Subject: Gesture-controlled toy quadcopter, set for next season

Hello,

We are a consumer toy brand and sell through shops and online. We want an indoor toy quadcopter that is steered by tilting the hand, for players of 14 and over who find stick controllers dull. We plan 200,000 sets a year, made under contract.

The aircraft should stay within 190 x 190 mm and 45 mm high, and under 90 g. It runs on one 3.7 V lithium cell at about 16 W and flies for 6 minutes on a charge. It has to work across a 15 m room and back away from walls and hands. From the side, a wall or a finger must meet a guard before it meets a blade. A blocked rotor must lose power within half a second. It should survive a 1.5 m drop onto a hard floor.

One hand must do all the flying, stopping included. Anything worn on that hand should have a body no larger than 55 x 35 x 12 mm, run for 5 hours, take up 60 mm of difference in girth between users, and stay on through a 20 N tug. A parent also needs a separate pocket-sized means to start and stop the aircraft.

Returns hurt us, so buyers must be able to swap a flat cell or a broken propeller at home with one small screwdriver, supplied. Everything rechargeable charges from a USB type A port at 5 V. The set must pass EN 71-1 and EN 62115, and no battery may be reachable without a tool.

Our contract maker is a general toy factory. It sews, paints and prints, assembles electronics and moulds plastics and rubber. Its regular suppliers do stamping, die casting, wire forming, turning, heading, sheet cutting and packaging.

Please send us a proposal.

Regards,
Product manager

## Design

## What has to be lifted, and for how long

I budget 105 g for what flies and what is worn or carried: 70 g for the aircraft, 35 g for the hand controller and the parent's remote. Adding up the aircraft's pieces gives an estimated 86 g without wires and the board's electronic parts, so I size the drives for 88 g, or 22 g a rotor. That makes 123 g in all.

- Energy: 3.7 V x 0.62 Ah = 2.29 Wh. At 17.8 W that lasts 7.7 minutes to empty. A 0.5 Ah cell saves 3 g, but 6 minutes would take 17.8 x 85/88 x 0.1 = 1.72 of its 1.85 Wh, or 93%.
- Drop: 0.088 kg x 9.81 x 1.5 m = 1.3 J, on any corner.

## Choices that set the layout

| Choice | Option | Result |
|---|---|---|
| Drive | 70 mm propeller straight on a 7 mm coreless motor | 1.7 mN m / 0.7 mN m per A = 2.4 A; 2.4² x 0.86 ohm = 5.0 W of heat a motor, 20 W for four. Over budget |
| | 45 mm propeller, direct | Ideal hover power goes as 1/diameter: 17.8 x 70/45 = 27.7 W, 5.0 minutes. Too short |
| | 70 mm propeller, geared | 1.2 A a motor. Chosen |
| Guards | Four separate rings, fixed on | Each joint takes the crash. Rejected |
| | Rings, spokes, gear pods and deck in one piece | No joints. Chosen |
| Steering link | Infrared | A tilting hand turns the lamp away. Rejected |
| | 2.4 GHz radio | Chosen |
| On the hand | Held stick | Its level position changes with the grip. Rejected |
| | Watch-like unit, button on the index finger | The thumb of the same hand can press it. Chosen |

The rotor axes stand on a square of 87 mm. The rings are 84 mm outside, so 3 mm is left between neighbours, and the span is 87 + 84 = 171 mm.

## Four geared rotors

A pinion of 13 teeth drives a wheel of 31 at module 0.3, a ratio of 2.38. The axes are 6.65 mm apart, so the motor hangs beside the rotor.

- Hover: 1.7 mN m at 10,500 rpm. Through the gears at 90%, 1.7 / (2.38 x 0.9 x 0.7) = 1.13 A, plus friction, so 1.2 A.
- Full thrust: at 1.7 A the motor turns 50,000 x (3.7 - 1.7 x 0.86) / 3.7 = 30,200 rpm, or about 12,700 at the rotor. Thrust goes with speed squared: 22 x (12,700/10,500)² = 32 g. Four give 4 x 32 / 88 = 1.45 times the weight. I size the rotor's pieces for 12,800 rpm and 33 g.

Each rotor shaft runs in two oiled bronze bushes, and its head under the lower one takes the lift. The wheel carries a post with a flat. The propeller sits on the post and one screw holds it. Neighbouring rotors turn opposite ways, so speed differences alone give roll, pitch and yaw.

Motor, wheel and bushes share one pod. Six crush ribs grip the motor's front end, and a leg encloses the rest and supports its back on a ledge.

## Rings that weigh little but cover the blades

The rings are open underneath, with walls of about 1 mm. The channel has some 11 mm² of section, so coring saves 11 x 251 x 4 mm³, about 12 g. Three hollow spokes hold each pod.

The blades drop about 5 mm from leading to trailing edge near the root and must clear the pod's rim at z 30. Their tips therefore run 1 to 3 mm above the rings' crowns at z 32.5. Raising the rings to z 36 would cover them but add 4 x 2 walls x 1 x 3.5 x 251 mm³, about 7 g. I kept the crowns low. They alone would stop a room's wall 7 mm short of the blades, but not a finger held above them. So each crown carries a single 1 mm wall up to z 37, level with the hubs: 4 x 1 x 4.5 x 251 mm³, about 5 g. From above the blades stay open.

## Cell, board and wiring

The 40 x 20 x 10.5 mm cell lies in a bay in the belly. Its plug is rated 9 A, against 4 x 1.7 = 6.8 A at full thrust. The door hooks over a lip and closes with a captive M1.6 screw in a brass insert, since it is opened for every cell.

Two spare cells come with the set, and loose ones would lie within a child's reach. So they lie in a box, whose 2 mm lid is closed by two captive screws like the door's. Their threads pass tapped holes in the lid, which then keep them by their thin necks. Their leads leave through slots 1.8 mm wide, so the plugs reach the charger with the lid shut. A flat cell takes the place of the charged one.

One star-shaped board hangs under the deck. Motor leads run up a duct in each leg, under the inboard spoke and through a notch in the ring to a keyed plug. Four infrared heads look out between the rings and a fifth looks down.

The cell's return current passes a 5 milliohm shunt. A blocked motor can draw 4.3 A, and the controller cuts all four within 0.1 s when the current exceeds what their duty asks by 0.8 A.

## Watch, finger button and remote

The watch's 150 mAh cell at 20 mA gives 7.5 hours. Both straps are flat silicone and hang on pegs inside the watch. Twelve holes at 7.8 mm and a plate with three studs give nine steps, or 70 mm. The finger cable takes a turn and a quarter round a screw boss, so a tug does not reach its plug.

The remote sends infrared start and stop codes. Three captive screws and a 3 mm lip on each flank close it over its coin cell.

## What each process asks of the shape

At 200,000 sets a year every plastic piece earns a mould.

| Pieces | Material | Process | Shape |
|---|---|---|---|
| Frame, canopy, belly, door, legs, spare cells' box and lid | ABS | Injection moulding | Walls near 1 mm, the lid 2 mm, mostly 1 degree of draft; the lid's two screw holes are tapped M1.6 |
| Watch, button and remote shells, stud plate | ABS | Injection moulding | Side cores only for the watch's two flank holes |
| Propellers, two hands | PA6 | Injection moulding | Stepped parting along the blades |
| Wheels, pinions | Acetal | Injection moulding | Press bores held closer than the rest |
| Rotor shafts | Stainless 304 | Cold heading, knurling | Stepped end passes the bushes |
| Straps | Silicone | Die cutting | Flat, holes of 3 mm |
| Boards | FR4 | Etching, assembly | 0.8 mm thick |
| Pads | Foam | Die cutting | Self-adhesive |

Bought: motors, bushes, cells, infrared heads and lamp, plugs and sockets, screws, inserts for the door and the box, finger switch and its hook-and-loop strap, charger, lead and screwdriver.

## Building and repairing it

1. Press the bushes into the frame, push the shafts up and press the wheels on.
2. Push in the motors with their pinions, then screw on the legs.
3. Fit the board and side heads, and plug in the leads.
4. Set the canopy on top, plug in the lower head and close the belly. Four of its eight screws also hold the canopy.
5. Fit the cell, door and propellers.
6. Press the inserts into the spare cells' box, lay the cells in with their leads in the slots, set the lid on and drive its screws.

At home only the screws of the door, the propellers and the spare cells' box need undoing, and the remote's three for a new coin cell. The two propeller hands are easily mixed up, so the clockwise one is black and the other white: a broken propeller is replaced by one of its own colour.

## Check against the brief

| Target | Verdict |
|---|---|
| 190 x 190 x 45 mm | Met: 171 x 171 x 38 |
| Under 90 g | To be weighed: estimate 86 g plus wires and electronic parts, over my own 70 g budget; the walls on the rings take 5 g of it. Above 90 g, the frame must be lightened |
| 3.7 V, about 16 W | 3.7 V met; power 11% over by calculation, to be measured: 4.8 A x 3.7 V = 17.8 W in hover at 88 g. Open: 16 W needs an aircraft of 88 x 16/17.8 = 79 g, or your leave to draw 17.8 W, which I ask for here |
| 6 minutes | To be tested: 17.8 W x 0.1 h = 1.78 of 2.29 Wh, or 78% of the cell at 88 g |
| 15 m room; backing away | To be tested |
| Guard from the side | Met: the rings reach z 37, and the blades stay below 36.6 |
| Blocked rotor, 0.5 s | To be tested; set for 0.1 s |
| 1.5 m drop | To be tested |
| One-handed flying and stopping | Met in layout, to be tested with users |
| Body on the hand | Met: 48 x 30 x 10.8 mm, within 55 x 35 x 12 |
| 5 hours | 7.5 by calculation, to be tested |
| 60 mm of girth | Met: 70 |
| 20 N tug | To be tested; one peg alone sees 17 MPa |
| Parent's start and stop | Met by the remote, 49 x 34 x 10.6 mm; range to be tested |
| Home repair, one screwdriver | Met in layout; its fit in the larger door screw is to be tried, and if it slips that screw needs a smaller recess |
| USB type A, 5 V | Met: a USB charger for the flight cells, a USB lead for the watch |
| Batteries behind a tool | Met: all behind screws, the two spare flight cells in their box |
| EN 71-1, EN 62115 | To be tested; the blades, open from above and between the spokes from below, are the main risk. If they fail, the rings need grilles, which aren't in the model yet |
| 200,000 a year | The processes suit it, but capacity isn't shown: cavities and cycle times are to be worked out, and a supplier found for the etched boards |

Two more weak spots: the pinion's bore yields as it is pressed on, so first samples need checking for cracks after heat cycles; if there are any, the bore must be wider and held closer still. The canopy's button tongue strains about 1.3% at each press, slightly more in its neck; if it cracks in a life test, it must be made longer.

design.py (build123d, millimetres) builds the pieces and their assembly, and ends with product, the parts list, where each made piece names the folder of its shop programs. Its other words: bodies: what moves as one, the first standing still; joins: how the copies of a body hold; joints: a tree, each at 0 in the pose drawn; couples: gears, screws, belts and cables; cables: drawn only; order: each copy with the way it comes from, and how far; show: about six seconds of the product at work; beside: lies by the product; limbs: a latch, tab or flap that bends as part of its piece; yearly: how many are made in a year; spec: the ratings, loads, sizes and flows of such a product; drives: what moves each axis; balances: it walks, flies, swims or balances; tolerances: datums, sizes and fits that matter, by piece. Part 1 of 3:

FILE: design.py
"""Gesture-controlled toy quadcopter with the set that it is sold in."""
import math
from functools import cache

from build123d import *


# ---- Aircraft. Heights count from the soles of the feet; the nose points to +y. ----
WALL = 1.0
DRAFT = 1.0
WALL_ROOT_R, RIB_ROOT_R = 0.5, 0.3  # inside corners
SHUT_OFF = 4.0  # the lean of faces on which a mould's halves shut
HALF_BASE = 43.5  # rotor axes stand on a square of 87
ROTOR_REACH = HALF_BASE * math.sqrt(2)
# Front left, front right, rear right, rear left: bearing from the centre, angle of a blade.
ROTORS = {"front left": (135, 53), "front right": (45, 66), "rear right": (-45, 70), "rear left": (-135, 57)}
SIDES = (0, 90, 180, 270)

# Guard rings
RING_IN, RING_OUT = 37.8, 42.0
RING_BOTTOM, PARTING_Z, SHOULDER_Z, CROWN_Z = 23.6, 24.6, 31.5, 32.5
BEAD_R, BEAD_W = 39.9, 2.2
RIM_W, RIM_TOP = 1.0, 37.0  # a single wall on the crown, level with the hubs, keeps fingers from the blades
RING_BULGE, RING_TUCK = 0.25, 0.05
RING_CHANNEL = [(1.03, 23.1), (0.8, 27.5), (0.45, 30.5)]  # half width and height; open underneath
DIMPLE_D, DIMPLE_DEPTH, SPOKE_DIMPLE_AT = 1.4, 0.25, 32.5
SPOKE_W, SPOKE_TOP, SPOKE_WALL = 5.4, 28.2, 1.1
LEAD_NOTCH_W, LEAD_NOTCH_TOP = 2.2, 27.0
LEAD_KEEPERS, LEAD_SLOT_W = (19, 31), 1.2  # the slots pinch the two leads

# Gear stage
MODULE, PINION_TEETH, WHEEL_TEETH = 0.3, 13, 31
TOOTH_SHIFT, BACKLASH, MESH_RELIEF = 0.2, 0.06, 0.05
MOTOR_OFFSET = MODULE * (PINION_TEETH + WHEEL_TEETH) / 2 + MESH_RELIEF
RATIO = WHEEL_TEETH / PINION_TEETH
PINION_Z, PINION_H, PINION_BORE = 26.8, 2.9, 0.75
WHEEL_Z, WHEEL_H, WHEEL_HUB_D, WHEEL_HUB_H = 27.0, 2.2, 3.6, 0.3
POST_D, POST_FLAT, POST_TOP = 2.9, 1.1, 34.4
WHEEL_RECESS_D, WHEEL_RIBS, WHEEL_RIB_W = 7.0, 3, 0.9  # under the web; each rib carries a gate
BUSH_D, BUSH_BORE, BUSH_LEN = 3.0, 1.5, 1.5
BUSH_PLAY, BUSH_GRIP = 0.04, 0.04  # the play comes off the shaft, the grip off the seat
SHAFT_D, SHAFT_HEAD_D, SHAFT_HEAD_H = BUSH_BORE - BUSH_PLAY, 2.6, 0.6
SHAFT_Z, SHAFT_TOP, KNURL_D, KNURL_LEN, WHEEL_BORE = 22.6, 30.4, 1.4, 2.6, 1.32
BUSH_Z = (22.7, 25.4)
SEAT_BAND, PINION_BAND = [-0.04, 0.03], [-0.03, 0.03]  # limits of the bushes' seats and the wheel's bore, and of the pinion's bore

# Pods, motors (coreless 716) and legs
POD_R, POD_NOSE_R, POD_BOTTOM, POD_TOP = 7.1, 4.8, 22.8, 30.0
POCKET_R, POCKET_NOSE_R, POCKET_FLOOR = 5.5, 3.2, 25.9
BUSH_BOSS_D, BUSH_BOSS_TOP, PINION_PASS_D = 4.8, 26.8, 5.0
MOTOR_D, MOTOR_LEN, MOTOR_FACE_Z = 7.0, 16.0, 24.9
MOTOR_SHAFT_D, MOTOR_SHAFT_LEN = 0.8, 5.0
MOTOR_PLAY, MOTOR_GRIP, MOTOR_RIBS, RIB_D = 0.1, 0.2, 6, 0.9  # crush ribs in the seat
MOTOR_BACK_Z = MOTOR_FACE_Z - MOTOR_LEN
LEG_D, LEG_END_Z, FOOT_D = 9.4, 4.8, 6.6
DUCT_W, DUCT_REACH, DUCT_END_Z = 4.0, 13.4, 8.5
LEG_FLANGE_T, LEG_SCREWS = 2.1, [(1.6, -4.4), (1.6, 4.4)]

# Propellers
HUB_D, HUB_Z, HUB_TOP = 4.8, 29.5, 37.0
HUB_SEAT_D, HUB_SEAT_Z = 3.1, 35.5
BLADES, BLADE_R, BLADE_TIP_ROUND = 3, 35.0, 0.9
LEAD_ROOT, LEAD_TIP = 1.9, 2.7  # leading edge, ahead of the blade's axis
KINK_AT, TRAIL_KINK, TRAIL_TIP = 8.8, 7.4, 2.7  # trailing edge, behind it
# Along the blade: station, height of the leading edge, pitch angle, camber, thickness.
BLADE_ROWS = [(0.5, 36.3, 29, 0.6, 1.0), (12, 36.0, 25, 0.5, 0.9), (24, 35.7, 20, 0.4, 0.8), (36, 35.4, 14, 0.25, 0.7)]

# Deck and canopy
DECK_Z, DECK_T, DECK_REACH = 31.3, 1.4, 58.0
ROOM_R, HATCH_R = 42.15, 44.3  # radii about the rotor axes
ROOM_REACH, HATCH_REACH = 38.0, 19.0
FLANGE_R, FLANGE_TIP_R, FLANGE_TOP = 43.0, 2.8, 33.0
CANOPY_R, CANOPY_TIP_R, CANOPY_TOP, CANOPY_DRAFT, CANOPY_ROUND = 44.3, 2.8, 38.0, 6, 1.4
BUTTON_Y, BUTTON_D, BUTTON_NECK_W, BUTTON_ROOT_Y, SLIT = -8.7, 7.0, 4.2, -4.0, 0.6
SWITCH_Y, SWITCH_H, KEY_GAP = -11.3, 2.1, 0.2  # Panasonic EVQP2, 0.25 of travel
SHELL_SCREW_AT, ARM_SCREW_AT, BOSS_D = 29.3, (52, 0.9), 3.2
SCREW_LEN, PILOT_D, CLEAR_D = 5.0, 1.1, 1.6  # thread-forming screw 1.4
PEG_D, PEG_HOLE_D = 1.5, 1.62
HUB_PILOT_D, HUB_CLEAR_D = 0.95, 1.35  # thread-forming screw 1.2

# Infrared heads
EYE_D, EYE_NECK_D, EYE_Z = 5.0, 4.0, 27.3
EYE_BACK, EYE_NECK, EYE_FRONT = 2.4, 1.2, 1.1
EYE_LEN = EYE_BACK + EYE_NECK + EYE_FRONT
EYE_SLOT_W = 4.65  # at its foot
EYE_AT = DECK_REACH + 0.05 - EYE_NECK - EYE_BACK
DOWN_EYE_X, DOWN_EYE_Z = 17.0, 15.5

# Flight board
BOARD_Z, BOARD_T, BOARD_R, BOARD_REACH = 28.9, 0.8, 42.7, 25.5
BOARD_TOP = BOARD_Z + BOARD_T
BOARD_SCREWS = [(22, 0), (0, 22), (-22, 0)]
BOARD_POSTS = [(-5.4, -16.8), (5.4, -16.8)]
MOTOR_SOCKET_AT, EYE_SOCKET_AT, EYE_SOCKET_SIDE = 11.5, 14.0, -0.6
PIGTAIL_AT, PIGTAIL_PITCH, AERIAL_AT = (1.8, -22.6), 2.2, (-5.2, 17.2)
BOARD_REST = (-2.6, -22.4)
# Plugs (width, height, depth): Molex PicoBlade 1.25, JST SH 1.0 of three and of two poles, and a BT2.0 type power plug
MOTOR_PLUG, EYE_PLUG, WATCH_PLUG, CELL_PLUG = (3.25, 2.4, 3.2), (4.0, 1.9, 3.2), (3.0, 1.9, 3.2), (5.2, 3.0, 4.0)
CELL_PLUG_GRIP, CELL_SOCKET_GRIP, CELL_LEAD_D = 6.0, 4.0, 1.3
SHROUD, PLUG_GRIP, PLUG_PINCH, SOCKET_MOUTH = 0.5, 1.0, 0.04, 2.6
BARO, BARO_PAD_W, BARO_PAD_T, BARO_SEAT_Z = (-9.5, -3.5), 5.0, 3.0, 32.75  # the sensor squeezes the foam by 30%

# Belly, cell bay and door
BELLY_R, BELLY_Z = 38.8, RING_BOTTOM - WALL
CELL_W, CELL_L, CELL_T, CELL_Y = 20.0, 40.0, 10.5, -1.8  # over its guard board
# The bay takes packs up to 43 long with their leads; the mated plug lies along its left side
BAY_LEFT, BAY_RIGHT, BAY_REAR, BAY_FRONT = -15.0, 10.4, -22.4, 24.0
BAY_WALL, BAY_Z, BAY_LEFT_ROUND = 1.3, 11.1, 7.0
CELL_SOCKET_AT, PIGTAIL_WINDOW_AT = (-12.6, 9.5), (-12.0, -14.5)
DOOR_X, DOOR_Z, DOOR_SWING = -2.0, BAY_Z - WALL, 15  # it hooks in at any angle up to its swing
LIP_W, LIP_DEPTH, LIP_PLAY, HOOK_LEN = 6.0, 1.5, 0.15, 3.2
DOOR_SCREW_AT, DOOR_SCREW_LEN, DOOR_NECK_LEN, DOOR_HOLE_D = (DOOR_X, -25.2), 4.0, 1.5, 1.3  # captive M1.6: its thread is driven through the door once
INSERT_D, INSERT_LEN = 2.6, 3.0
DOOR_RIBS, DOOR_RIB_PITCH = 3, 2.5
CELL_PAD_W, CELL_PAD_L, CELL_PAD_T = 12.0, 24.0, 1.5  # the cell squeezes the foam by a third
END_PAD_W, END_PAD_L, END_PAD_T, END_PAD_X = 7.0, 6.5, 6.0, 5.7  # takes up what a shorter pack leaves of the bay

# ---- Watch. Its x runs along the straps, y across, z from the back to the face ----
WATCH_L, WATCH_W, WATCH_H, WATCH_CORNER, WATCH_ROUND = 48.0, 30.0, 10.5, 6.0, 3.5
WATCH_SEAM, WATCH_FLOOR, WATCH_PANEL_T = 2.5, 1.2, 0.3
WATCH_SCREWS = [(x, y) for x in (-13, 13) for y in (-11, 11)]
WATCH_SCREW_Z = 1.3
WATCH_BUTTON_X, WATCH_BUTTON_D, WATCH_TONGUE_LEN, WATCH_SWITCH_X = 12.0, 6.0, 6.5, 10.0
WATCH_LAMPS = [(4 - 5.5 * k, 0) for k in range(4)]
BARREL_D, BARREL_LEN = 2.5, 9.0  # DC plug 2.5 x 0.7
JACK_Z, JACK_HOLE_D, JACK_W, JACK_LEN, JACK_Y, CHARGE_LAMP_X = 4.5, 3.0, 5.0, 8.5, 13.75, 5.0
WATCH_BOARD_L, WATCH_BOARD_W, WATCH_BOARD_T, WATCH_BOARD_Z = 41.0, 25.0, 0.8, 6.3
WATCH_BOARD_PADS = [(x, y) for x in (-19, 19) for y in (-7.5, 7.5)]
WATCH_BOARD_POSTS = [(8.5, y) for y in (-11.3, 11.3)]  # under the button
WATCH_CELL, WATCH_CELL_Y = (12.0, 30.0, 4.5), -2.6
# The cell's plug has two poles and the finger cable's three, the middle one empty, so that they cannot be swapped
WATCH_SOCKET_AT, FINGER_SOCKET_AT = (6.6, 7.3, 0), (-6.6, 7.5, 180)
WATCH_AERIAL_AT = (-16.0, 2.5)
WATCH_AT, WATCH_HEADING = (141, -53), 72
# Straps, closed to a loop as they lie: corners (x, y, radius) of their middle lines
STRAP_W, STRAP_T, STRAND_W, STRAP_END_R = 25.0, 2.0, 9.0, 11.0
STRAP_ROOT_X, STRAP_PEG_X, STRAP_PEG_Y = 15.4, 20.0, (STRAP_W - STRAND_W) / 2  # their ends hang on pegs in the watch
STRAP_HOLES, STRAP_FIRST_HOLE, STRAP_PITCH, STUD_HOLES = 12, 14.0, 7.8, (2, 3, 4)  # in the last three holes the loop is 175 round inside
STRAP_HOLE_D = 3.0  # the smallest that a steel-rule die cuts
STUD_D, STUD_HEAD_D, STUD_HEAD_H, STUD_PLATE = 2.9, 4.2, 1.6, (25.0, 8.0, 1.3)
STRAP_TIP, LAP_HEADING, LAP_FROM, LAP_TO = (111, 11), 67, 12, 51
HOLE_STRAP_BENDS = [(87, -83, 29)]
THUMB_BENDS = [(166, 87, 14), (146, -8, 25)]
PALM_BENDS = [(145, 11, 20)]
STRAND_TURNS = [(7, 20), (-3.5, 12)]  # where each strand turns away from the overlap: how far back from the tip, radius
# Finger button. Its x runs along its strap
FINGER_L, FINGER_W, FINGER_H, FINGER_PEG_Y = 12.0, 15.0, 5.0, 5.6
FINGER_STRAP_W, FINGER_STRAP_T, FINGER_GAP, FINGER_LOOP_R = 9.0, 1.0, 0.8, 11.5
FINGER_SWITCH_W, FINGER_SWITCH_H, FINGER_KEY_D, FINGER_CAP_D = 6.0, 3.6, 3.5, 5.5
FINGER_STUD_D = 3.0
FINGER_AT = (122.5, 37)

# ---- Teardrop remote. Its origin is the middle of its round panel ----
FOB_R, FOB_TIP_R, FOB_TIP_X, FOB_H, FOB_SEAM = 17.0, 5.0, 27.0, 10.6, 3.25
FOB_BASE_ROUND, FOB_TOP_ROUND, FOB_FLOOR, FOB_CEILING = 2.2, 3.2, 1.2, 9.0
FOB_PANEL_D, FOB_PANEL_DEPTH, FOB_HORN_ANGLE, FOB_NOSE_R = 26.5, 0.6, 42, 14.4
FOB_EYE_X, FOB_EYE_W, FOB_EYE_D, FOB_CRADLE_W, FOB_CRADLE_LEN = 27.5, 4.4, 2.8, 5.0, 2.2
# Three captive screws stand round the coin cell, and a tall lip backs the seam on each flank
FOB_SCREWS = [(14.5, 0), (-10.2, -6.1), (-10.2, 6.1)]
FOB_SCREW_LEN, FOB_NECK_LEN, FOB_WEB_T, FOB_BOSS_D = 7.0, 4.0, 1.2, 4.8
FOB_LIP_H, FOB_LIP_PLAY, FOB_LIP_FROM, FOB_LIP_TO = 3.0, 0.1, -9.3, 22.0
FOB_SWITCH_X = -1.5
FOB_KEY_W, FOB_KEY_TIP, FOB_KEY_ROOT = 6.0, -4.0, 8.5
FOB_BOARD_D, FOB_BOARD_Z, FOB_BOARD_T, FOB_LAMP_X = 25.4, 3.5, 0.8, -11.6
FOB_BOARD_PADS = [(x, side * y) for x, y in ((-10.6, 3.9), (10.8, 4.8)) for side in (-1, 1)]

# ---- Box of the spare cells. Its origin is under the middle of its floor; the cells lie along y and their leads leave at -y ----
CELL_BOX_W, CELL_BOX_L, CELL_BOX_CORNER = 41.4, 41.0, 0.8  # inside, at the rim
CELL_BOX_H = WALL + BELLY_Z - BAY_Z  # as deep as the bay, so that the lid's pads are squeezed alike
CELL_BOX_SCREWS = [(0, -23.0), (0, 23.0)]
LID_THREAD_D = 1.65  # tapped M1.6, drawn at the thread's outer width; it keeps the captive screws in the lid
SPARE_CELL_X, SPARE_LEAD_Z, CELL_BOX_SLOT_W = 10.3, CELL_T - 2, 1.8

# ---- Where the rest of the set lies: x, y, heading ----
FOB_AT, CHARGER_AT, DRIVER_AT = (-35.5, -162, -18), (114.5, -100, -46), (-57, -128, -89)
LEAD_USB_AT, LEAD_BARREL_AT = (70, -157, 115), (86, -159, 91)
CELL_BOX_AT = (50, -202, 90)
SPARE_PLUGS_AT = [(108, -212.3, 0), (108, -191.7, 0)]
SPARE_PROPELLERS_AT = [(-16, -139, 56), (-3, -136, 3)]
SPARE_TILT, SPARE_LIFT = 16.8, 1.72

UP = (Align.CENTER, Align.CENTER, Align.MIN)
DOWN = (Align.CENTER, Align.CENTER, Align.MAX)


# ---- Sketches and features that several pieces share ----
def level(z):
    return Plane.XY.offset(z)


def lean(height, angle=DRAFT):
    return height * math.tan(math.radians(angle))


def polar(r, angle):
    return r * math.cos(math.radians(angle)), r * math.sin(math.radians(angle))


def pin(d, z0, z1, at=(0, 0), draft=DRAFT):
    """A drafted boss or cored hole: d across at z0, narrower toward z1."""
    plane = Plane((*at, z0), z_dir=(0, 0, 1 if z1 > z0 else -1))
    if not draft:
        return Solid.make_cylinder(d / 2, abs(z1 - z0), plane)
    return Solid.make_cone(d / 2, d / 2 - lean(abs(z1 - z0), draft), abs(z1 - z0), plane)


def pilot(d, z0, z1, at=(0, 0)):
    """A straight hole with a lead-in at its mouth, z0."""
    return pin(d, z0, z1, at, 0) + pin(d + 0.4, z0, z0 + math.copysign(0.3, z1 - z0), at, 45)


def drafted(sketch, z0, z1, draft=DRAFT):
    """The sketch, laid at z0 and drawn toward z1 with draft."""
    face = sketch.faces()[0]
    if face.normal_at().Z * (z1 - z0) < 0:
        face = -face
    with BuildPart() as prism:
        extrude(Pos(0, 0, z0) * face, amount=abs(z1 - z0), taper=draft)
    return prism.part


def pad(w, l, r=0, at=(0, 0)):
    with BuildSketch() as sketch:
        with Locations(at):
            RectangleRounded(w, l, r) if r else Rectangle(w, l)
    return sketch.sketch


def pear(r, nose_r, span=MOTOR_OFFSET):
    """Two circles on the x axis, joined by their tangents."""
    a = math.degrees(math.acos((r - nose_r) / span))
    (x0, y0), (x1, y1) = polar(r, a), polar(nose_r, a)
    with BuildSketch() as sketch:
        with BuildLine():
            ThreePointArc((x0, y0), (-r, 0), (x0, -y0))
            Line((x0, -y0), (span + x1, -y1))
            ThreePointArc((span + x1, -y1), (span + nose_r, 0), (span + x1, y1))
            Line((span + x1, y1), (x0, y0))
        make_face()
    return sketch.sketch


def cross(r, reach):
    """What lies between four circles about the rotor axes, cut square at reach."""
    with BuildSketch() as sketch:
        Rectangle(2 * reach, 2 * reach)
        with GridLocations(2 * HALF_BASE, 2 * HALF_BASE, 2, 2):
            Circle(r, mode=Mode.SUBTRACT)
    return sketch.faces().sort_by(SortBy.AREA)[-1]


def star(r, tip_r):
    """The four-pointed star between those circles, with rounded points."""
    tip = HALF_BASE - math.sqrt((r + tip_r) ** 2 - HALF_BASE**2)
    touch = Vector(tip, 0) + (Vector(HALF_BASE, HALF_BASE) - Vector(tip, 0)).normalized() * tip_r
    with BuildSketch() as sketch:
        with BuildLine():
            for side in SIDES:
                turned = lambda *p: Vector(*p).rotate(Axis.Z, side)
                ThreePointArc(turned(touch.X, -touch.Y), turned(tip + tip_r, 0), turned(touch.X, touch.Y))
                ThreePointArc(turned(touch.X, touch.Y), turned(*polar(ROTOR_REACH - r, 45)), turned(touch.Y, touch.X))
        make_face()
    return sketch.sketch


def arch(w, z0, top, x0, x1, draft=4):
    """A round-topped bar along x, w wide at its flat foot."""
    s, c = math.sin(math.radians(draft)), math.cos(math.radians(draft))
    r = (w / 2 * c - (top - z0) * s) / (1 - s)
    with BuildPart() as bar:
        with BuildSketch(Plane.YZ.offset(x0)):
            with BuildLine():
                Polyline((-r * c, top - r + r * s), (-w / 2, z0), (w / 2, z0), (r * c, top - r + r * s))
                ThreePointArc((r * c, top - r + r * s), (0, top), (-r * c, top - r + r * s))
            make_face()
        extrude(amount=x1 - x0)
    return bar.part


def turned_part(*points):
    """A solid of revolution about z through (r, z) points."""
    with BuildPart() as part:
        with BuildSketch(Plane.XZ):
            with BuildLine():
                Polyline(*points, close=True)
            make_face()
        revolve(axis=Axis.Z)
    return part.part


def keyhole(d, neck_w, neck_len, slit):
    """The slit round a button's tongue: a ring about the origin, open toward its root at +y."""
    with BuildSketch() as sketch:
        for grow, mode in ((slit, Mode.ADD), (0, Mode.SUBTRACT)):
            Circle(d / 2 + grow, mode=mode)
            Rectangle(neck_w + 2 * grow, neck_len + slit - grow, align=(Align.CENTER, Align.MIN), mode=mode)
    return sketch.sketch


def involute_wheel(teeth, shift):
    """Spur teeth of 20 degrees; the first stands on +x."""
    pressure = math.radians(20)
    pitch_r = MODULE * teeth / 2
    base_r, tip_r, root_r = pitch_r * math.cos(pressure), pitch_r + MODULE * (1 + shift), pitch_r - MODULE * (1.25 - shift)
    inv = lambda a: math.tan(a) - a
    thick = MODULE * (math.pi / 2 + 2 * shift * math.tan(pressure)) - BACKLASH / 2
    half = lambda r: math.degrees(thick / 2 / pitch_r + inv(pressure) - inv(math.acos(min(base_r / r, 1))))
    radii = (max(base_r, root_r), pitch_r + MODULE * shift, tip_r)
    step = 360 / teeth
    with BuildSketch() as sketch:
        with BuildLine():
            for a in (k * step for k in range(teeth)):
                for way in (-1, 1):
                    ThreePointArc(*(polar(r, a + way * half(r)) for r in radii))
                    if root_r < base_r:
                        Line(polar(root_r, a + way * half(base_r)), polar(base_r, a + way * half(base_r)))
                Line(polar(tip_r, a - half(tip_r)), polar(tip_r, a + half(tip_r)))
                Line(polar(root_r, a + half(root_r)), polar(root_r, a + step - half(root_r)))
        make_face()
    return sketch.sketch


def rotor_place(bearing):
    """A rotor's axis, with +x pointing inboard, to its motor."""
    return Location((*polar(ROTOR_REACH, bearing), 0), bearing + 180)


GUARDS = [rotor_place(bearing) for bearing, _ in ROTORS.values()]
SHELL_SCREWS = [polar(SHELL_SCREW_AT, side) for side in SIDES]
ARM_SCREWS = [tuple(Vector(ARM_SCREW_AT).rotate(Axis.Z, side))[:2] for side in SIDES]


# ---- Frame: four guards with their spokes and pods, and the deck between them ----
def guard_skin():
    bead_in, bead_out = BEAD_R - BEAD_W / 2, BEAD_R + BEAD_W / 2
    waist = (PARTING_Z + SHOULDER_Z) / 2
    with BuildPart() as guard:
        with BuildSketch(Plane.XZ):
            with BuildLine():
                Polyline((RING_IN, PARTING_Z), (RING_IN + RING_TUCK, RING_BOTTOM), (RING_OUT - RING_TUCK, RING_BOTTOM), (RING_OUT, PARTING_Z))
                ThreePointArc((RING_OUT, PARTING_Z), ((RING_OUT + bead_out + 0.2) / 2 + RING_BULGE / 2, waist), (bead_out + 0.2, SHOULDER_Z))
                Line((bead_out + 0.2, SHOULDER_Z), (bead_out, SHOULDER_Z))
                ThreePointArc((bead_out, SHOULDER_Z), (BEAD_R, CROWN_Z), (bead_in, SHOULDER_Z))
                Line((bead_in, SHOULDER_Z), (bead_in - 0.2, SHOULDER_Z))
                ThreePointArc((bead_in - 0.2, SHOULDER_Z), ((RING_IN + bead_in - 0.2) / 2 - RING_BULGE / 2, waist), (RING_IN, PARTING_Z))
            make_face()
        revolve(axis=Axis.Z)
        # The wall on the crown
        half, slant = RIM_W / 2, lean((RIM_TOP - SHOULDER_Z) / 2)
        add(turned_part((BEAD_R - half - slant, SHOULDER_Z + 0.2), (BEAD_R + half + slant, SHOULDER_Z + 0.2), (BEAD_R + half - slant, RIM_TOP), (BEAD_R - half + slant, RIM_TOP)))
        pod = drafted(pear(POD_R, POD_NOSE_R), PARTING_Z, POD_TOP, 2)
        add(pod.fillet(0.8, pod.edges().group_by(Axis.Z)[-1]))
        add(drafted(pear(POD_R, POD_NOSE_R), PARTING_Z, POD_BOTTOM, 2))
        with PolarLocations(0, 3):
            add(arch(SPOKE_W, PARTING_Z, SPOKE_TOP, POCKET_R, BEAD_R))
        # Gear pocket and the upper bush's boss
        add(drafted(pear(POCKET_R, POCKET_NOSE_R), POD_TOP, POCKET_FLOOR), mode=Mode.SUBTRACT)
        add(pin(BUSH_BOSS_D, POCKET_FLOOR, BUSH_BOSS_TOP))
        add(pilot(BUSH_D - BUSH_GRIP, BUSH_BOSS_TOP, BUSH_Z[1]), mode=Mode.SUBTRACT)
        # Dimples on the outer spokes
        for angle in (120, 240):
            add(pin(DIMPLE_D, SPOKE_TOP + 0.1, SPOKE_TOP - DIMPLE_DEPTH / 2, polar(SPOKE_DIMPLE_AT, angle), 10), mode=Mode.SUBTRACT)
    return guard.part


def guard_hollows():
    """All that is cored out of a guard from below."""
    inner, outer = ([(BEAD_R + way * w, z) for w, z in RING_CHANNEL] for way in (-1, 1))
    w, top = RING_CHANNEL[-1]
    channel_w, channel_top = SPOKE_W - 2 * SPOKE_WALL, SPOKE_TOP - SPOKE_WALL
    with BuildPart() as hollows:
        with BuildSketch(Plane.XZ):
            with BuildLine():
                ThreePointArc(*inner)
                ThreePointArc(*outer)
                Line(inner[0], outer[0])
                ThreePointArc(outer[-1], (BEAD_R, top + 0.8 * w), inner[-1])
            make_face()
        revolve(axis=Axis.Z)
        with PolarLocations(0, 2, 120, 240):
            add(arch(channel_w, PARTING_Z, channel_top, POD_R + 0.1, RING_IN - 0.2))
        # The inboard spoke carries the motor's leads, through two keepers and a notch in the ring
        ends = [MOTOR_OFFSET + POD_NOSE_R + 0.05, *(x + way * WALL / 2 for x in LEAD_KEEPERS for way in (-1, 1)), RING_IN - 0.2]
        for x0, x1 in zip(ends[::2], ends[1::2]):
            add(arch(channel_w, PARTING_Z, channel_top, x0, x1))
        add(arch(LEAD_SLOT_W + 0.2, PARTING_Z, LEAD_NOTCH_TOP, LEAD_KEEPERS[0] - 1, LEAD_KEEPERS[1] + 1, 2))
        add(arch(LEAD_NOTCH_W, RING_BOTTOM - 0.2, LEAD_NOTCH_TOP, RING_IN - 1, RING_OUT + 1, 2))
        # Pod: motor seat, lower bush seat, screw holes, lightening pocket
        add(pilot(MOTOR_D + MOTOR_PLAY, POD_BOTTOM, MOTOR_FACE_Z, (MOTOR_OFFSET, 0)))
        with Locations((MOTOR_OFFSET, 0)), PolarLocations((MOTOR_D - MOTOR_GRIP + RIB_D) / 2, MOTOR_RIBS, 30):
            add(pin(RIB_D, MOTOR_FACE_Z, POD_BOTTOM + 0.4, draft=0), mode=Mode.SUBTRACT)
        add(pin(PINION_PASS_D, POD_BOTTOM, POCKET_FLOOR + 0.1, (MOTOR_OFFSET, 0)))
        add(pilot(BUSH_D - BUSH_GRIP, POD_BOTTOM, BUSH_Z[0] + BUSH_LEN))
        add(pin(BUSH_D - 0.6, POD_BOTTOM, BUSH_Z[1] + 0.1))
        add([pilot(PILOT_D, POD_BOTTOM, POCKET_FLOOR + 0.1, at) for at in LEG_SCREWS])
        with BuildSketch(level(POD_BOTTOM)):
            SlotArc(Edge.make_circle(4.3, start_angle=118, end_angle=242), 3.4)
        extrude(amount=MOTOR_FACE_Z - POD_BOTTOM)
    return hollows.part


@cache
def frame_skin():
    guard = guard_skin()
    with BuildPart() as frame:
        add(drafted(cross(RING_OUT - 1.1, DECK_REACH), PARTING_Z, DECK_Z))
        add(drafted(cross(RING_OUT - 1.1, DECK_REACH), PARTING_Z, RING_BOTTOM, 0))
        with Locations(*GUARDS):
            add(guard)
        add([pin(BOSS_D, DECK_Z, BOARD_Z + SCREW_LEN + 0.3, at) for at in BOARD_SCREWS])
    return frame.part


def lead_room():
    """The slots between the rings, under the deck. Their corners are rounded, but for the one that each side head lies against."""
    with BuildPart() as room:
        add(drafted(cross(ROOM_R, DECK_REACH - WALL), RING_BOTTOM, DECK_Z - DECK_T))
        _, upright, ceiling = room.edges().group_by(Axis.Z, tol_digits=0)
        fillet([*upright, *ceiling.filter_by(GeomType.CIRCLE)], WALL_ROOT_R)
    return room.part


def eye_slot():
    """Takes a side head's neck, from below."""
    return arch(EYE_SLOT_W, RING_BOTTOM, EYE_Z + EYE_NECK_D / 2 + 0.05, DECK_REACH - 2, DECK_REACH + 1, SHUT_OFF)


@cache
def make_frame():
    with BuildPart() as frame:
        add(frame_skin())
        # Room for the board and the sensors' leads under the deck
        add(lead_room(), mode=Mode.SUBTRACT)
        add(drafted(cross(BEAD_R, ROOM_REACH), RING_BOTTOM, DECK_Z - DECK_T), mode=Mode.SUBTRACT)
        add([pin(BOSS_D, DECK_Z - DECK_T, BOARD_TOP, at) for at in (*BOARD_SCREWS, BOARD_REST)])
        add([pin(BOSS_D, DECK_Z - DECK_T, RING_BOTTOM, at, 0.6) for at in ARM_SCREWS])
        with Locations(*GUARDS):
            add(guard_hollows(), mode=Mode.SUBTRACT)
        # Slots for the side heads; a hatch over the board, a window over its pigtail's joints, and screw holes
        add([*(Rot(0, 0, side) * eye_slot() for side in SIDES),
             drafted(cross(HATCH_R, HATCH_REACH), DECK_Z - 2 * WALL, DECK_Z + 1),
             drafted(pad(2.2, PIGTAIL_PITCH + 2.2, 0.6, PIGTAIL_AT), DECK_Z - DECK_T, DECK_Z),
             *(pilot(PILOT_D, BOARD_TOP, BOARD_TOP + SCREW_LEN, at) for at in BOARD_SCREWS),
             *(pilot(PILOT_D, RING_BOTTOM, DECK_Z - DECK_T - 0.1, at) for at in ARM_SCREWS),
             *(pin(BOSS_D + 0.3, DECK_Z - DECK_T, DECK_Z, at) for at in SHELL_SCREWS)], mode=Mode.SUBTRACT)
    return frame.part


# ---- Canopy, with the tongue of the power button ----
@cache
def canopy_skin():
    with BuildPart() as canopy:
        add(drafted(star(FLANGE_R, FLANGE_TIP_R), DECK_Z, FLANGE_TOP, 3))
        fillet(canopy.edges().group_by(Axis.Z)[-1], 0.7)
        add(drafted(star(CANOPY_R, CANOPY_TIP_R), FLANGE_TOP, CANOPY_TOP, CANOPY_DRAFT))
        fillet(canopy.edges().group_by(Axis.Z)[-1], CANOPY_ROUND)
    return canopy.part


@cache
def make_canopy():
    ceiling = CANOPY_TOP - WALL
    with BuildPart() as canopy:
        add(canopy_skin())
        room = drafted(star(CANOPY_R + WALL - lean(FLANGE_TOP - DECK_Z, CANOPY_DRAFT), CANOPY_TIP_R - WALL + 0.2), DECK_Z, ceiling, CANOPY_DRAFT)
        add(room.fillet(0.5, room.edges().group_by(Axis.Z)[-1]), mode=Mode.SUBTRACT)
        add(drafted(cross(FLANGE_R + WALL, SHELL_SCREW_AT - BOSS_D / 2 - 0.3), DECK_Z, FLANGE_TOP - WALL), mode=Mode.SUBTRACT)
        extrude(Pos(0, BUTTON_Y, ceiling - 0.1) * keyhole(BUTTON_D, BUTTON_NECK_W, BUTTON_ROOT_Y - BUTTON_Y, SLIT), amount=2 * WALL, mode=Mode.SUBTRACT)
        add(pin(1.6, ceiling, BOARD_TOP + SWITCH_H + KEY_GAP, (0, SWITCH_Y)))  # presses the switch
        add(pin(BARO_PAD_W, ceiling, BARO_SEAT_Z, BARO) - pin(BARO_PAD_W - 2.2, BARO_SEAT_Z, ceiling, BARO))  # seat of the barometer's foam
        for at in SHELL_SCREWS:
            add(pin(BOSS_D, DECK_Z, RING_BOTTOM, at, 0.6))
            add(pilot(PILOT_D, RING_BOTTOM, DECK_Z - WALL, at), mode=Mode.SUBTRACT)
    return canopy.part


# ---- Belly: closes the frame from below and holds the cell ----
def bay_outline(grow):
    with BuildSketch() as sketch:
        with Locations(((BAY_LEFT + BAY_RIGHT) / 2, (BAY_FRONT + BAY_REAR) / 2)):
            Rectangle(BAY_RIGHT - BAY_LEFT + 2 * grow, BAY_FRONT - BAY_REAR + 2 * grow)
        fillet(sketch.vertices().group_by(Axis.X)[0], BAY_LEFT_ROUND + grow)
        fillet(sketch.vertices().group_by(Axis.X)[-1], WALL + grow)
    return sketch.sketch


def lip_steel():
    """The blade that comes down through the plate and forms the top of the door's lip. Its back and flanks shut on the core; its front forms the wall."""
    foot = BAY_Z - LIP_PLAY
    grow = 2 * lean(RING_BOTTOM - foot, SHUT_OFF) + 0.4
    with BuildPart() as blade:
        add(drafted(pad(LIP_W + grow, LIP_DEPTH + grow, 0, (DOOR_X, BAY_FRONT - LIP_DEPTH / 2 + 0.1)), RING_BOTTOM, foot, SHUT_OFF))
        add(drafted(pad(2 * LIP_W, 4 * LIP_DEPTH + 0.8, 0, (DOOR_X, BAY_FRONT - 2 * LIP_DEPTH)), RING_BOTTOM, foot, 0.7), mode=Mode.INTERSECT)
    return blade.part


def roots(part, z):
    """The edges in which walls, ribs and posts stand on a flat face at z."""
    faces = part.faces().filter_by(Plane.XY).filter_by_position(Axis.Z, z - 0.01, z + 0.01)
    return [edge for face in faces for wire in face.inner_wires() for edge in wire.edges()]


def bay_room():
    """The inside of the bay. A rib keeps the cell out of the plug's side."""
    with BuildPart() as room:
        add(drafted(bay_outline(lean(BELLY_Z - BAY_Z)), BAY_Z, BELLY_Z))
        fillet(room.edges().group_by(Axis.Z)[-1], WALL_ROOT_R)
        add(drafted(pad(1.2, 8, 0.3, (-BAY_RIGHT - 0.6, CELL_Y - 3)), BELLY_Z, BELLY_Z - 4), mode=Mode.SUBTRACT)
        fillet(roots(room.part, BELLY_Z), RIB_ROOT_R)
    return room.part


def tail_relief():
    """The rim rises on both sides of the lip, so that the door's tails are free as it swings."""
    pivot, run = BAY_FRONT - LIP_DEPTH - 0.2, 2 * LIP_DEPTH + BAY_WALL
    with BuildPart() as relief:
        with BuildSketch(Plane.YZ):
            Polygon((pivot, BAY_Z), (pivot + run, BAY_Z), (pivot + run, BAY_Z + lean(run, DOOR_SWING)), align=None)
        extrude(amount=CELL_W, both=True)
        add(drafted(pad(LIP_W, 4 * run, 0, (DOOR_X, BAY_FRONT)), BAY_Z, BELLY_Z, -DRAFT), mode=Mode.SUBTRACT)
    return relief.part


@cache
def make_belly():
    eye = (DOWN_EYE_X, 0)
    with BuildPart() as belly:
        with BuildSketch(level(BELLY_Z)):
            add(cross(BELLY_R, DECK_REACH))
            add(bay_outline(BAY_WALL + WALL_ROOT_R + 0.1))
        extrude(amount=WALL)
        # The bay, with the boss of the door's screw and the buttress of its lip, and the tube of the head that looks down
        add(drafted(bay_outline(BAY_WALL), BELLY_Z, BAY_Z))
        add(pin(2 * INSERT_D, BELLY_Z, BAY_Z, DOOR_SCREW_AT, 0.6))
        add(drafted(pad(LIP_W + 0.6, 1.6, 0, (DOOR_X, BAY_FRONT + BAY_WALL)), BELLY_Z, BAY_Z))
        add(pin(EYE_D + 2.8, BELLY_Z, DOWN_EYE_Z - WALL, eye))
        fillet(roots(belly.part, BELLY_Z), WALL_ROOT_R)
        add([pin(1.8, RING_BOTTOM, BOARD_Z, at) for at in BOARD_POSTS])
        fillet(roots(belly.part, RING_BOTTOM), RIB_ROOT_R)
        add(bay_room(), mode=Mode.SUBTRACT)
        add([pilot(INSERT_D, BAY_Z, BAY_Z + INSERT_LEN + 1, DOOR_SCREW_AT), pin(INSERT_D - 0.2, BAY_Z, RING_BOTTOM, DOOR_SCREW_AT)], mode=Mode.SUBTRACT)
        # The lip that the door hooks over, with a lead-in under it
        add(tail_relief(), mode=Mode.SUBTRACT)
        lip_len = LIP_DEPTH + BAY_WALL + 0.5
        lip = drafted(pad(LIP_W, lip_len, 0, (DOOR_X, BAY_FRONT - LIP_DEPTH + lip_len / 2)), BAY_Z, DOOR_Z - LIP_PLAY)
        add(lip.chamfer(0.4, None, lip.edges().group_by(Axis.Z)[0].sort_by(Axis.Y)[:1]))
        add(lip_steel(), mode=Mode.SUBTRACT)
        # The pigtail's socket is passed through a window
        add(drafted(pad(CELL_PLUG[1] + 2 * SHROUD + 0.6, CELL_PLUG[0] + 2 * SHROUD + 1.4, 0.8, PIGTAIL_WINDOW_AT), RING_BOTTOM, BELLY_Z, 0), mode=Mode.SUBTRACT)
        # Seat of the head that looks down
        add(pin(EYE_D + 0.5, RING_BOTTOM, DOWN_EYE_Z + 2.8, eye, 1.5), mode=Mode.SUBTRACT)
        add(pin(EYE_D + 0.15, RING_BOTTOM, DOWN_EYE_Z, eye, 0), mode=Mode.SUBTRACT)
        add(pin(EYE_NECK_D, RING_BOTTOM, DOWN_EYE_Z - WALL, eye, 0), mode=Mode.SUBTRACT)
        # A saddle at the end of each arm shuts a side head in
        with PolarLocations(DECK_REACH - 0.55, 4):
            add(drafted(pad(WALL, EYE_SLOT_W - 0.4), RING_BOTTOM, EYE_Z - EYE_NECK_D / 2 - 0.05))
        for at in SHELL_SCREWS + ARM_SCREWS:
            add(pin(CLEAR_D, BELLY_Z, RING_BOTTOM, at, 0), mode=Mode.SUBTRACT)
    return belly.part


def door_notch():
    return pad(LIP_W + 0.4, 2 * (LIP_DEPTH + 0.2), 0, (DOOR_X, BAY_FRONT))


@cache
def make_door():
    with BuildPart() as door:
        with BuildSketch(level(DOOR_Z)):
            add(bay_outline(BAY_WALL - 0.2))
            with Locations(DOOR_SCREW_AT):
                Circle(INSERT_D)
                Circle(DOOR_HOLE_D / 2, mode=Mode.SUBTRACT)
            add(door_notch(), mode=Mode.SUBTRACT)
        extrude(amount=WALL)
        hook = drafted(pad(LIP_W - 0.4, HOOK_LEN, 0, (DOOR_X, BAY_FRONT - 0.2 - HOOK_LEN / 2)), BAY_Z, BAY_Z + WALL)
        add(hook.chamfer(0.4, None, hook.edges().group_by(Axis.Z)[0].sort_by(Axis.Y)[-1:]))
        for x in (BAY_LEFT + 0.5, BAY_RIGHT - 0.5):  # ribs that centre it in the bay
            add(drafted(pad(0.9, CELL_L - 14, 0, (x, 0)), BAY_Z, BAY_Z + 0.6))
        add(drafted(pad(1.1, 2 * CELL_SOCKET_GRIP, 0.4, (CELL_SOCKET_AT[0] + 0.4, CELL_SOCKET_AT[1] - CELL_SOCKET_GRIP)), BAY_Z, BELLY_Z - CELL_PLUG[0] - 2 * SHROUD))  # holds the plug up
        with Locations((DOOR_X, BAY_REAR + 3 * DOOR_RIB_PITCH)), GridLocations(0, DOOR_RIB_PITCH, 1, DOOR_RIBS):  # thumb ribs
            add(drafted(pad(10, 1.0, 0.4), DOOR_Z, DOOR_Z - 0.4, 10))
    return door.part


# ---- Leg: covers the motor and its leads, and is the foot. Origin on the rotor's axis ----
def duct(grow=0):
    length = DUCT_REACH + grow - MOTOR_OFFSET
    return pad(length, DUCT_W + 2 * grow, 0.9 + grow / 2, (MOTOR_OFFSET + length / 2, 0))


@cache
def leg_skin():
    motor = (MOTOR_OFFSET, 0)
    with BuildPart() as leg:
        add(pin(LEG_D, POD_BOTTOM, LEG_END_Z, motor, 0.6))
        fillet(leg.edges().group_by(Axis.Z)[0], 1.0)
        add(pin(FOOT_D, LEG_END_Z, 0, motor, 3))
        fillet(leg.edges().group_by(Axis.Z)[0], 1.2)
        add(drafted(duct(), POD_BOTTOM, DUCT_END_Z, 0.6))
        add(drafted(pear(POD_R - 0.1, POD_NOSE_R - 0.1), POD_BOTTOM, POD_BOTTOM - LEG_FLANGE_T, 10))
    return leg.part


@cache
def make_leg():
    motor = (MOTOR_OFFSET, 0)
    with BuildPart() as leg:
        add(leg_skin())
        add(pin(MOTOR_D + MOTOR_PLAY + 2 * lean(POD_BOTTOM - MOTOR_BACK_Z, 0.6), POD_BOTTOM, MOTOR_BACK_Z, motor, 0.6), mode=Mode.SUBTRACT)
        add(pin(MOTOR_D - 0.8, MOTOR_BACK_Z, LEG_END_Z + WALL, motor), mode=Mode.SUBTRACT)
        add(pin(FOOT_D - 2.2, LEG_END_Z + WALL, WALL, motor, 3), mode=Mode.SUBTRACT)
        add(drafted(duct(-0.95), POD_BOTTOM, LEG_END_Z + WALL + 0.2, 0.6), mode=Mode.SUBTRACT)
        add(pin(SHAFT_HEAD_D + 0.7, POD_BOTTOM, POD_BOTTOM - 1.1, draft=5), mode=Mode.SUBTRACT)  # room for the shaft's head
        add([pin(CLEAR_D, POD_BOTTOM, POD_BOTTOM - LEG_FLANGE_T, at, 0) for at in LEG_SCREWS], mode=Mode.SUBTRACT)
    return leg.part


# ---- Rotor ----
def post_section(grow=0):
    with BuildSketch() as sketch:
        Circle(POST_D / 2 + grow)
        with Locations((POST_FLAT + grow, 0)):
            Rectangle(POST_D, POST_D, align=(Align.MIN, Align.CENTER), mode=Mode.SUBTRACT)
    return sketch.sketch


def blade_plan(hand):
    """A blade along +x from above. hand: 1 turns anticlockwise, -1 clockwise."""
    tip = math.sqrt(BLADE_R**2 - LEAD_TIP**2) + 0.1
    with BuildSketch() as sketch:
        with BuildLine():
            Polyline((KINK_AT, -hand * TRAIL_KINK), (tip, -hand * TRAIL_TIP), (tip, hand * LEAD_TIP), (1, hand * LEAD_ROOT), (1, -hand * 0.6))
            ThreePointArc((1, -hand * 0.6), (4.6, -hand * 2.4), (KINK_AT, -hand * TRAIL_KINK))
        make_face()
        fillet(sketch.vertices().group_by(Axis.X)[-1], BLADE_TIP_ROUND)
        fillet(sketch.vertices().sort_by(Axis.Y)[0 if hand > 0 else -1], 0.6)
    return sketch.sketch


def camber_line(row, hand, beyond=0.5):
    """Leading point, middle and trailing point of a row, a little beyond both edges, as (y, z)."""
    x, z, pitch, camber, _ = row
    lead = LEAD_ROOT + (LEAD_TIP - LEAD_ROOT) * x / BLADE_R + beyond
    trail = TRAIL_KINK + (TRAIL_TIP - TRAIL_KINK) * (x - KINK_AT) / (BLADE_R - KINK_AT) + beyond
    drop = lean(lead + trail, pitch)
    return [(hand * lead, z), (hand * (lead - trail) / 2, z - drop / 2 + camber), (-hand * trail, z - drop)]


def blade(hand):
    with BuildPart() as part:
        for row in BLADE_ROWS:
            line, thick = camber_line(row, hand), row[-1]
            upper, lower = ([(y, z + way * t / 2) for (y, z), t in zip(line, (0.55, thick, 0.55))] for way in (1, -1))
            with BuildSketch(Plane.YZ.offset(row[0])):
                with BuildLine():
                    ThreePointArc(*upper)
                    ThreePointArc(*lower)
                    Line(upper[0], lower[0])
                    Line(upper[2], lower[2])
                make_face()
        loft()
        add(drafted(blade_plan(hand), HUB_Z, HUB_TOP + 1, 0), mode=Mode.INTERSECT)
    return part.part


@cache
def propeller(hand):
    with BuildPart() as prop:
        add(pin(HUB_D, HUB_TOP - 1.5, HUB_Z, draft=0.6))
        add(pin(HUB_D, HUB_TOP - 1.5, HUB_TOP, draft=0))
        fillet(prop.edges().group_by(Axis.Z)[-1], 0.3)
        with PolarLocations(0, BLADES):
            add(blade(hand))
        add(pin(HUB_SEAT_D, HUB_TOP, HUB_SEAT_Z, draft=2), mode=Mode.SUBTRACT)
        add(pin(HUB_CLEAR_D, HUB_TOP, HUB_Z, draft=0), mode=Mode.SUBTRACT)
        add(drafted(post_section(0.06), HUB_Z, POST_TOP, 0.55), mode=Mode.SUBTRACT)
        add(pin(POST_D + 0.5, HUB_Z, HUB_Z + 0.3, draft=45), mode=Mode.SUBTRACT)
    return prop.part


# Their colours tell the two hands apart
def make_propeller_cw():
    return propeller(-1)


def make_propeller_ccw():
    return propeller(1)


@cache
def make_spur_wheel():
    with BuildPart() as wheel:
        extrude(Pos(0, 0, WHEEL_Z + WHEEL_HUB_H) * involute_wheel(WHEEL_TEETH, -TOOTH_SHIFT), amount=WHEEL_H - 0.1)
        web_z = WHEEL_Z + WHEEL_H - WALL + 0.2
        add(pin(WHEEL_RECESS_D, WHEEL_Z + WHEEL_HUB_H, web_z, draft=3), mode=Mode.SUBTRACT)
        with PolarLocations(WHEEL_RECESS_D / 2 - 1, WHEEL_RIBS):
            add(drafted(pad(2.4, WHEEL_RIB_W), web_z, WHEEL_Z))
        add(pin(WHEEL_HUB_D, WHEEL_Z + WHEEL_H, WHEEL_Z))
        add(drafted(post_section(), WHEEL_Z + WHEEL_H, POST_TOP, 0.55))
        chamfer(wheel.edges().group_by(Axis.Z)[-1], 0.15)
        add(pilot(WHEEL_BORE, WHEEL_Z, SHAFT_TOP), mode=Mode.SUBTRACT)
        add(pin(HUB_PILOT_D, POST_TOP, SHAFT_TOP, draft=0), mode=Mode.SUBTRACT)
    return wheel.part


@cache
def make_pinion():
    with BuildPart() as pinion:
        extrude(involute_wheel(PINION_TEETH, TOOTH_SHIFT), amount=PINION_H)
        add(pilot(PINION_BORE, 0, PINION_H), mode=Mode.SUBTRACT)
    return pinion.part


def shaft_profile():
    r, head, length = SHAFT_D / 2, SHAFT_HEAD_D / 2, SHAFT_TOP - SHAFT_Z
    end, step = KNURL_D / 2, WHEEL_Z - SHAFT_Z + 0.1
    return [(0, -SHAFT_HEAD_H), (head - 0.2, -SHAFT_HEAD_H), (head, 0.2 - SHAFT_HEAD_H), (head, 0), (r, 0),
            (r, step), (end, step + 0.1), (end, length - 0.3), (end - 0.15, length), (0, length)]


def make_rotor_shaft():  # its head takes the lift; the knurled end is stepped down, so that it passes the bushes
    return turned_part(*shaft_profile())


@cache
def make_flight_board():
    with BuildPart() as board:
        with BuildSketch():
            add(cross(BOARD_R, BOARD_REACH))
            with Locations(*BOARD_SCREWS):
                Circle(CLEAR_D / 2, mode=Mode.SUBTRACT)
        extrude(amount=BOARD_T)
    return board.part


def make_cell_pad():
    return drafted(pad(CELL_PAD_W, CELL_PAD_L, 1), 0, CELL_PAD_T, 0)


def make_end_pad():
    return drafted(pad(END_PAD_W, END_PAD_L, 1), 0, END_PAD_T, 0)


def make_barometer_pad():
    return drafted(pad(BARO_PAD_W, BARO_PAD_W, 0.5), 0, BARO_PAD_T, 0)


# ---- Bought parts of the aircraft ----
def make_motor():
    """Can, bearing tube with its magnet, and brush cap; the front face is at z = 0."""
    r, bore, back = MOTOR_D / 2, MOTOR_SHAFT_D / 2 + 0.02, -MOTOR_LEN
    return turned_part((bore, 0), (r - 0.3, 0), (r, -0.3), (r, back), (0, back), (0, back + 0.95), (1.6, back + 0.95), (1.6, back + 2), (r - 0.4, back + 2),
                       (r - 0.4, -0.5), (1, -0.5), (1, -1.5), (2.4, -1.5), (2.4, -12), (bore, -12))


def make_motor_rotor():
    """Shaft, commutator and the cup of the coil."""
    r, back = MOTOR_SHAFT_D / 2, -MOTOR_LEN
    return turned_part((0, MOTOR_SHAFT_LEN), (r - 0.1, MOTOR_SHAFT_LEN), (r, MOTOR_SHAFT_LEN - 0.2), (r, -12.1), (1, -12.1), (1, -12.5), (2.55, -12.5), (2.55, -1.2),
                       (2.95, -1.2), (2.95, -13.4), (0.8, -13.4), (0.8, back + 1.3), (0, back + 1))


def make_bush():
    r, bore = BUSH_D / 2, BUSH_BORE / 2
    return turned_part((bore, 0), (r - 0.15, 0), (r, 0.15), (r, BUSH_LEN - 0.15), (r - 0.15, BUSH_LEN), (bore, BUSH_LEN))


def make_tapping_screw(d, length):
    """Pan head with a cross recess; z = 0 under the head."""
    head_r, head_h = 0.95 * d, 0.83 * d
    with BuildPart() as screw:
        add(turned_part((0, -length), (0.11 * d, -length), (d / 2, 0.8 * d - length), (d / 2, 0), (head_r, 0), (head_r, 0.55 * head_h), (0.7 * head_r, head_h), (0, head_h)))
        for angle in (0, 90):
            add(drafted(Rot(0, 0, angle) * pad(1.1 * d, 0.3 * d), head_h, 0.4 * head_h, 8), mode=Mode.SUBTRACT)
    return screw.part


def make_captive_screw(screw, d, neck_len):
    """The same with its shank thinned under the head, so that it stays in a hole smaller than its thread."""
    return screw - (pin(d + 0.1, 0, -neck_len, draft=0) - pin(0.68 * d, 0, -neck_len, draft=0))


def make_machine_screw(d, length):
    """Pan head with a cross recess, as ISO 7045."""
    head_h = 0.8 * d
    with BuildPart() as screw:
        add(turned_part((0, -length), (0.38 * d, -length), (d / 2, 0.12 * d - length), (d / 2, 0), (d, 0), (d, 0.45 * head_h), (0.62 * d, head_h), (0, head_h)))
        for angle in (0, 90):
            add(drafted(Rot(0, 0, angle) * pad(d, 0.28 * d), head_h, 0.35 * head_h, 8), mode=Mode.SUBTRACT)
    return screw.part

def make_insert():
    """Brass heat-set insert M1.6."""
    return turned_part((0.8, 0), (INSERT_D / 2, 0), (INSERT_D / 2, -INSERT_LEN), (0.8, -INSERT_LEN))


def make_infrared_head():
    """Emitter and receiver in a black sleeve with a neck; it looks along +z."""
    r, neck = EYE_D / 2, EYE_NECK_D / 2
    return turned_part((0, 0), (r, 0), (r, EYE_BACK), (neck, EYE_BACK), (neck, EYE_BACK + EYE_NECK), (r, EYE_BACK + EYE_NECK), (r, EYE_LEN - 0.3), (r - 0.3, EYE_LEN),
                       (1.6, EYE_LEN), (1.6, EYE_LEN - 1), (0.9, EYE_LEN - 0.4), (0, EYE_LEN - 0.2))


def make_pouch(w, l, t):
    """A lithium polymer pouch; its guard board lies under tape at the -y end."""
    with BuildPart() as pouch:
        Box(w, l, t, align=UP)
        fillet(pouch.edges().filter_by(Axis.Y), 0.2 * t)
        chamfer(pouch.faces().sort_by(Axis.Y)[-1].edges(), 0.1 * t)
        with Locations((0, 6 - l / 2, t)):
            Box(w, 0.6, 0.3, align=DOWN, mode=Mode.SUBTRACT)
    return pouch.part


def make_plug(w, h, depth, grip=PLUG_GRIP):
    """A crimp housing that goes depth into its socket along -y, with a key rib on top; its grip begins at y = 0."""
    with BuildPart() as plug:
        Box(w, depth, h, align=(Align.CENTER, Align.MAX, Align.CENTER))
        chamfer(plug.faces().sort_by(Axis.Y)[0].edges(), 0.2)
        Box(w + 0.8, grip, h + 0.5, align=(Align.CENTER, Align.MIN, Align.CENTER))
        with Locations((0, 0, h / 2)):
            Box(0.6, depth - 0.3, 0.25, align=(Align.CENTER, Align.MAX, Align.MIN))
    return plug.part


def plug_room(w, h, depth):
    """The pocket for that plug, with the way for its key; the mouth is at y = 0."""
    with BuildPart() as room:
        Box(w - PLUG_PINCH, depth, h, align=(Align.CENTER, Align.MAX, Align.CENTER))
        with Locations((0, 0, h / 2)):
            Box(0.7, depth, 0.3, align=(Align.CENTER, Align.MAX, Align.MIN))
    return room.part


def make_socket(w, h, depth, grip=PLUG_GRIP):
    """The shroud for that plug."""
    with BuildPart() as socket:
        Box(w + 2 * SHROUD, depth + grip, h + 2 * SHROUD, align=(Align.CENTER, Align.MAX, Align.CENTER))
        add(plug_room(w, h, depth), mode=Mode.SUBTRACT)
    return socket.part


def socket_place(x, y, heading, size, board_z=BOARD_Z):
    """A side-entry socket under a board, at its footprint's origin, with its mouth toward heading."""
    return Pos(x, y, board_z - size[1] / 2 - SHROUD) * Rot(0, 0, heading - 90) * Pos(0, SOCKET_MOUTH, 0) * Rot(0, 180, 0)


CELL_SOCKET = Pos(*CELL_SOCKET_AT, BELLY_Z - CELL_PLUG[0] / 2 - SHROUD) * Rot(0, 90, 0)  # on edge, beside the cell
MOTOR_SOCKETS = [(*polar(MOTOR_SOCKET_AT, bearing), bearing) for bearing, _ in ROTORS.values()]
EYE_SOCKETS = [(*list(Vector(EYE_SOCKET_AT, EYE_SOCKET_SIDE).rotate(Axis.Z, side))[:2], side) for side in SIDES] + [(0, 0, 0)]


# ---- Watch ----
def cup(outline, rim_z, floor_z, edge_r, draft=1.5):
    """A drafted solid from its rim to its floor, whose edge is rounded."""
    solid = drafted(outline, rim_z, floor_z, draft)
    return solid.fillet(edge_r, solid.edges().group_by(Axis.Z)[-1 if floor_z > rim_z else 0])


def watch_outline(inset=0):
    return pad(WATCH_L - 2 * inset, WATCH_W - 2 * inset, WATCH_CORNER - inset)


def flank_holes():
    """Side cores: the charging socket's hole in one flank, the charge lamp's in the other."""
    return [Solid.make_cylinder(d / 2, 8, Plane((x, way * (WATCH_W / 2 - 2), JACK_Z), z_dir=(0, way, 0))) for x, d, way in ((0, JACK_HOLE_D, 1), (CHARGE_LAMP_X, 1.6, -1))]


@cache
def watch_case_skin():
    with BuildPart() as case:
        add(cup(watch_outline(), WATCH_SEAM, WATCH_H, WATCH_ROUND))
        add(drafted(watch_outline(WATCH_ROUND + 0.3), WATCH_H, WATCH_H + WATCH_PANEL_T, 20))
    return case.part


STRAP_PEGS = [(x * STRAP_PEG_X, y * STRAP_PEG_Y) for x in (-1, 1) for y in (-1, 1)]


@cache
def make_watch_case():
    ceiling, end = WATCH_H - WALL, (WATCH_L - WATCH_CORNER) / 2 + WALL
    with BuildPart() as case:
        add(watch_case_skin())
        add(cup(watch_outline(WALL), WATCH_SEAM, ceiling, WATCH_ROUND - WALL), mode=Mode.SUBTRACT)
        add([pin(BOSS_D, ceiling + 0.2, WATCH_SEAM, at, 0.6) for at in WATCH_SCREWS])
        add([pilot(PILOT_D, WATCH_SEAM, ceiling - 0.2, at) for at in WATCH_SCREWS], mode=Mode.SUBTRACT)
        add([pin(1.6, ceiling + 0.2, WATCH_BOARD_Z + WATCH_BOARD_T, at) for at in WATCH_BOARD_PADS])
        add(pin(1.6, ceiling, WATCH_BOARD_Z + WATCH_BOARD_T + SWITCH_H + KEY_GAP, (WATCH_SWITCH_X, 0)))
        extrude(Pos(WATCH_BUTTON_X, 0, ceiling - 0.1) * Rot(0, 0, -90) * keyhole(WATCH_BUTTON_D, 3, WATCH_TONGUE_LEN, SLIT), amount=2 * WALL, mode=Mode.SUBTRACT)
        add([drafted(pad(1.2, 1.8, 0, at), ceiling, WATCH_H + WATCH_PANEL_T) for at in WATCH_LAMPS], mode=Mode.SUBTRACT)
        # Notches for the holed strap, and for both strands of the thumb strap
        notches = [pad(WATCH_CORNER, STRAP_W + 0.3, 0, (-end, 0)), *(pad(WATCH_CORNER, STRAND_W + 0.3, 0, (end, way * STRAP_PEG_Y)) for way in (-1, 1))]
        add([drafted(notch, WATCH_SEAM, WATCH_SEAM + STRAP_T) for notch in notches], mode=Mode.SUBTRACT)
        add(flank_holes(), mode=Mode.SUBTRACT)
    return case.part


@cache
def watch_back_skin():
    with BuildPart() as back:
        add(cup(watch_outline(), WATCH_SEAM, 0, 1.8))
        add([pin(3.0, 0, WATCH_SCREW_Z, at) for at in WATCH_SCREWS], mode=Mode.SUBTRACT)
    return back.part


@cache
def make_watch_back():
    with BuildPart() as back:
        add(watch_back_skin())
        seats = [drafted(pad(4.8, 7, 2, (x, y + math.copysign(1.3, y))), WATCH_FLOOR, WATCH_SEAM) for x, y in WATCH_SCREWS]
        add(cup(watch_outline(WALL + 0.1), WATCH_SEAM, WATCH_FLOOR, 0.8) - seats, mode=Mode.SUBTRACT)
        # Pegs for the straps and posts, which all carry the board, and a rest under the charging socket
        for at in STRAP_PEGS:
            peg = pin(STRAP_HOLE_D, WATCH_FLOOR, WATCH_BOARD_Z, at, 0.6)
            add(peg.chamfer(0.3, None, peg.edges().group_by(Axis.Z)[-1]))
        add([pin(1.8, WATCH_FLOOR, WATCH_BOARD_Z, at) for at in WATCH_BOARD_POSTS])
        add(drafted(pad(1.1, JACK_LEN - 3, 0.4, (0, JACK_Y - JACK_LEN / 2)), WATCH_FLOOR, 2 * JACK_Z - WATCH_BOARD_Z))
        add(drafted(pad(20, 1.1, 0.4, (0, WATCH_CELL_Y + WATCH_CELL[0] / 2 + 0.9)), WATCH_FLOOR, WATCH_BOARD_Z - 0.5, 0.6))  # keeps the cell off the sockets
        add([pin(CLEAR_D, WATCH_SEAM, 0, at, 0) for at in WATCH_SCREWS], mode=Mode.SUBTRACT)
        # The finger cable leaves at the flank's back edge, so that the watch can stand on that flank
        add(drafted(pad(2, 6.4, 0.6, (0, -WATCH_W / 2)), WATCH_SEAM, 0), mode=Mode.SUBTRACT)
    return back.part
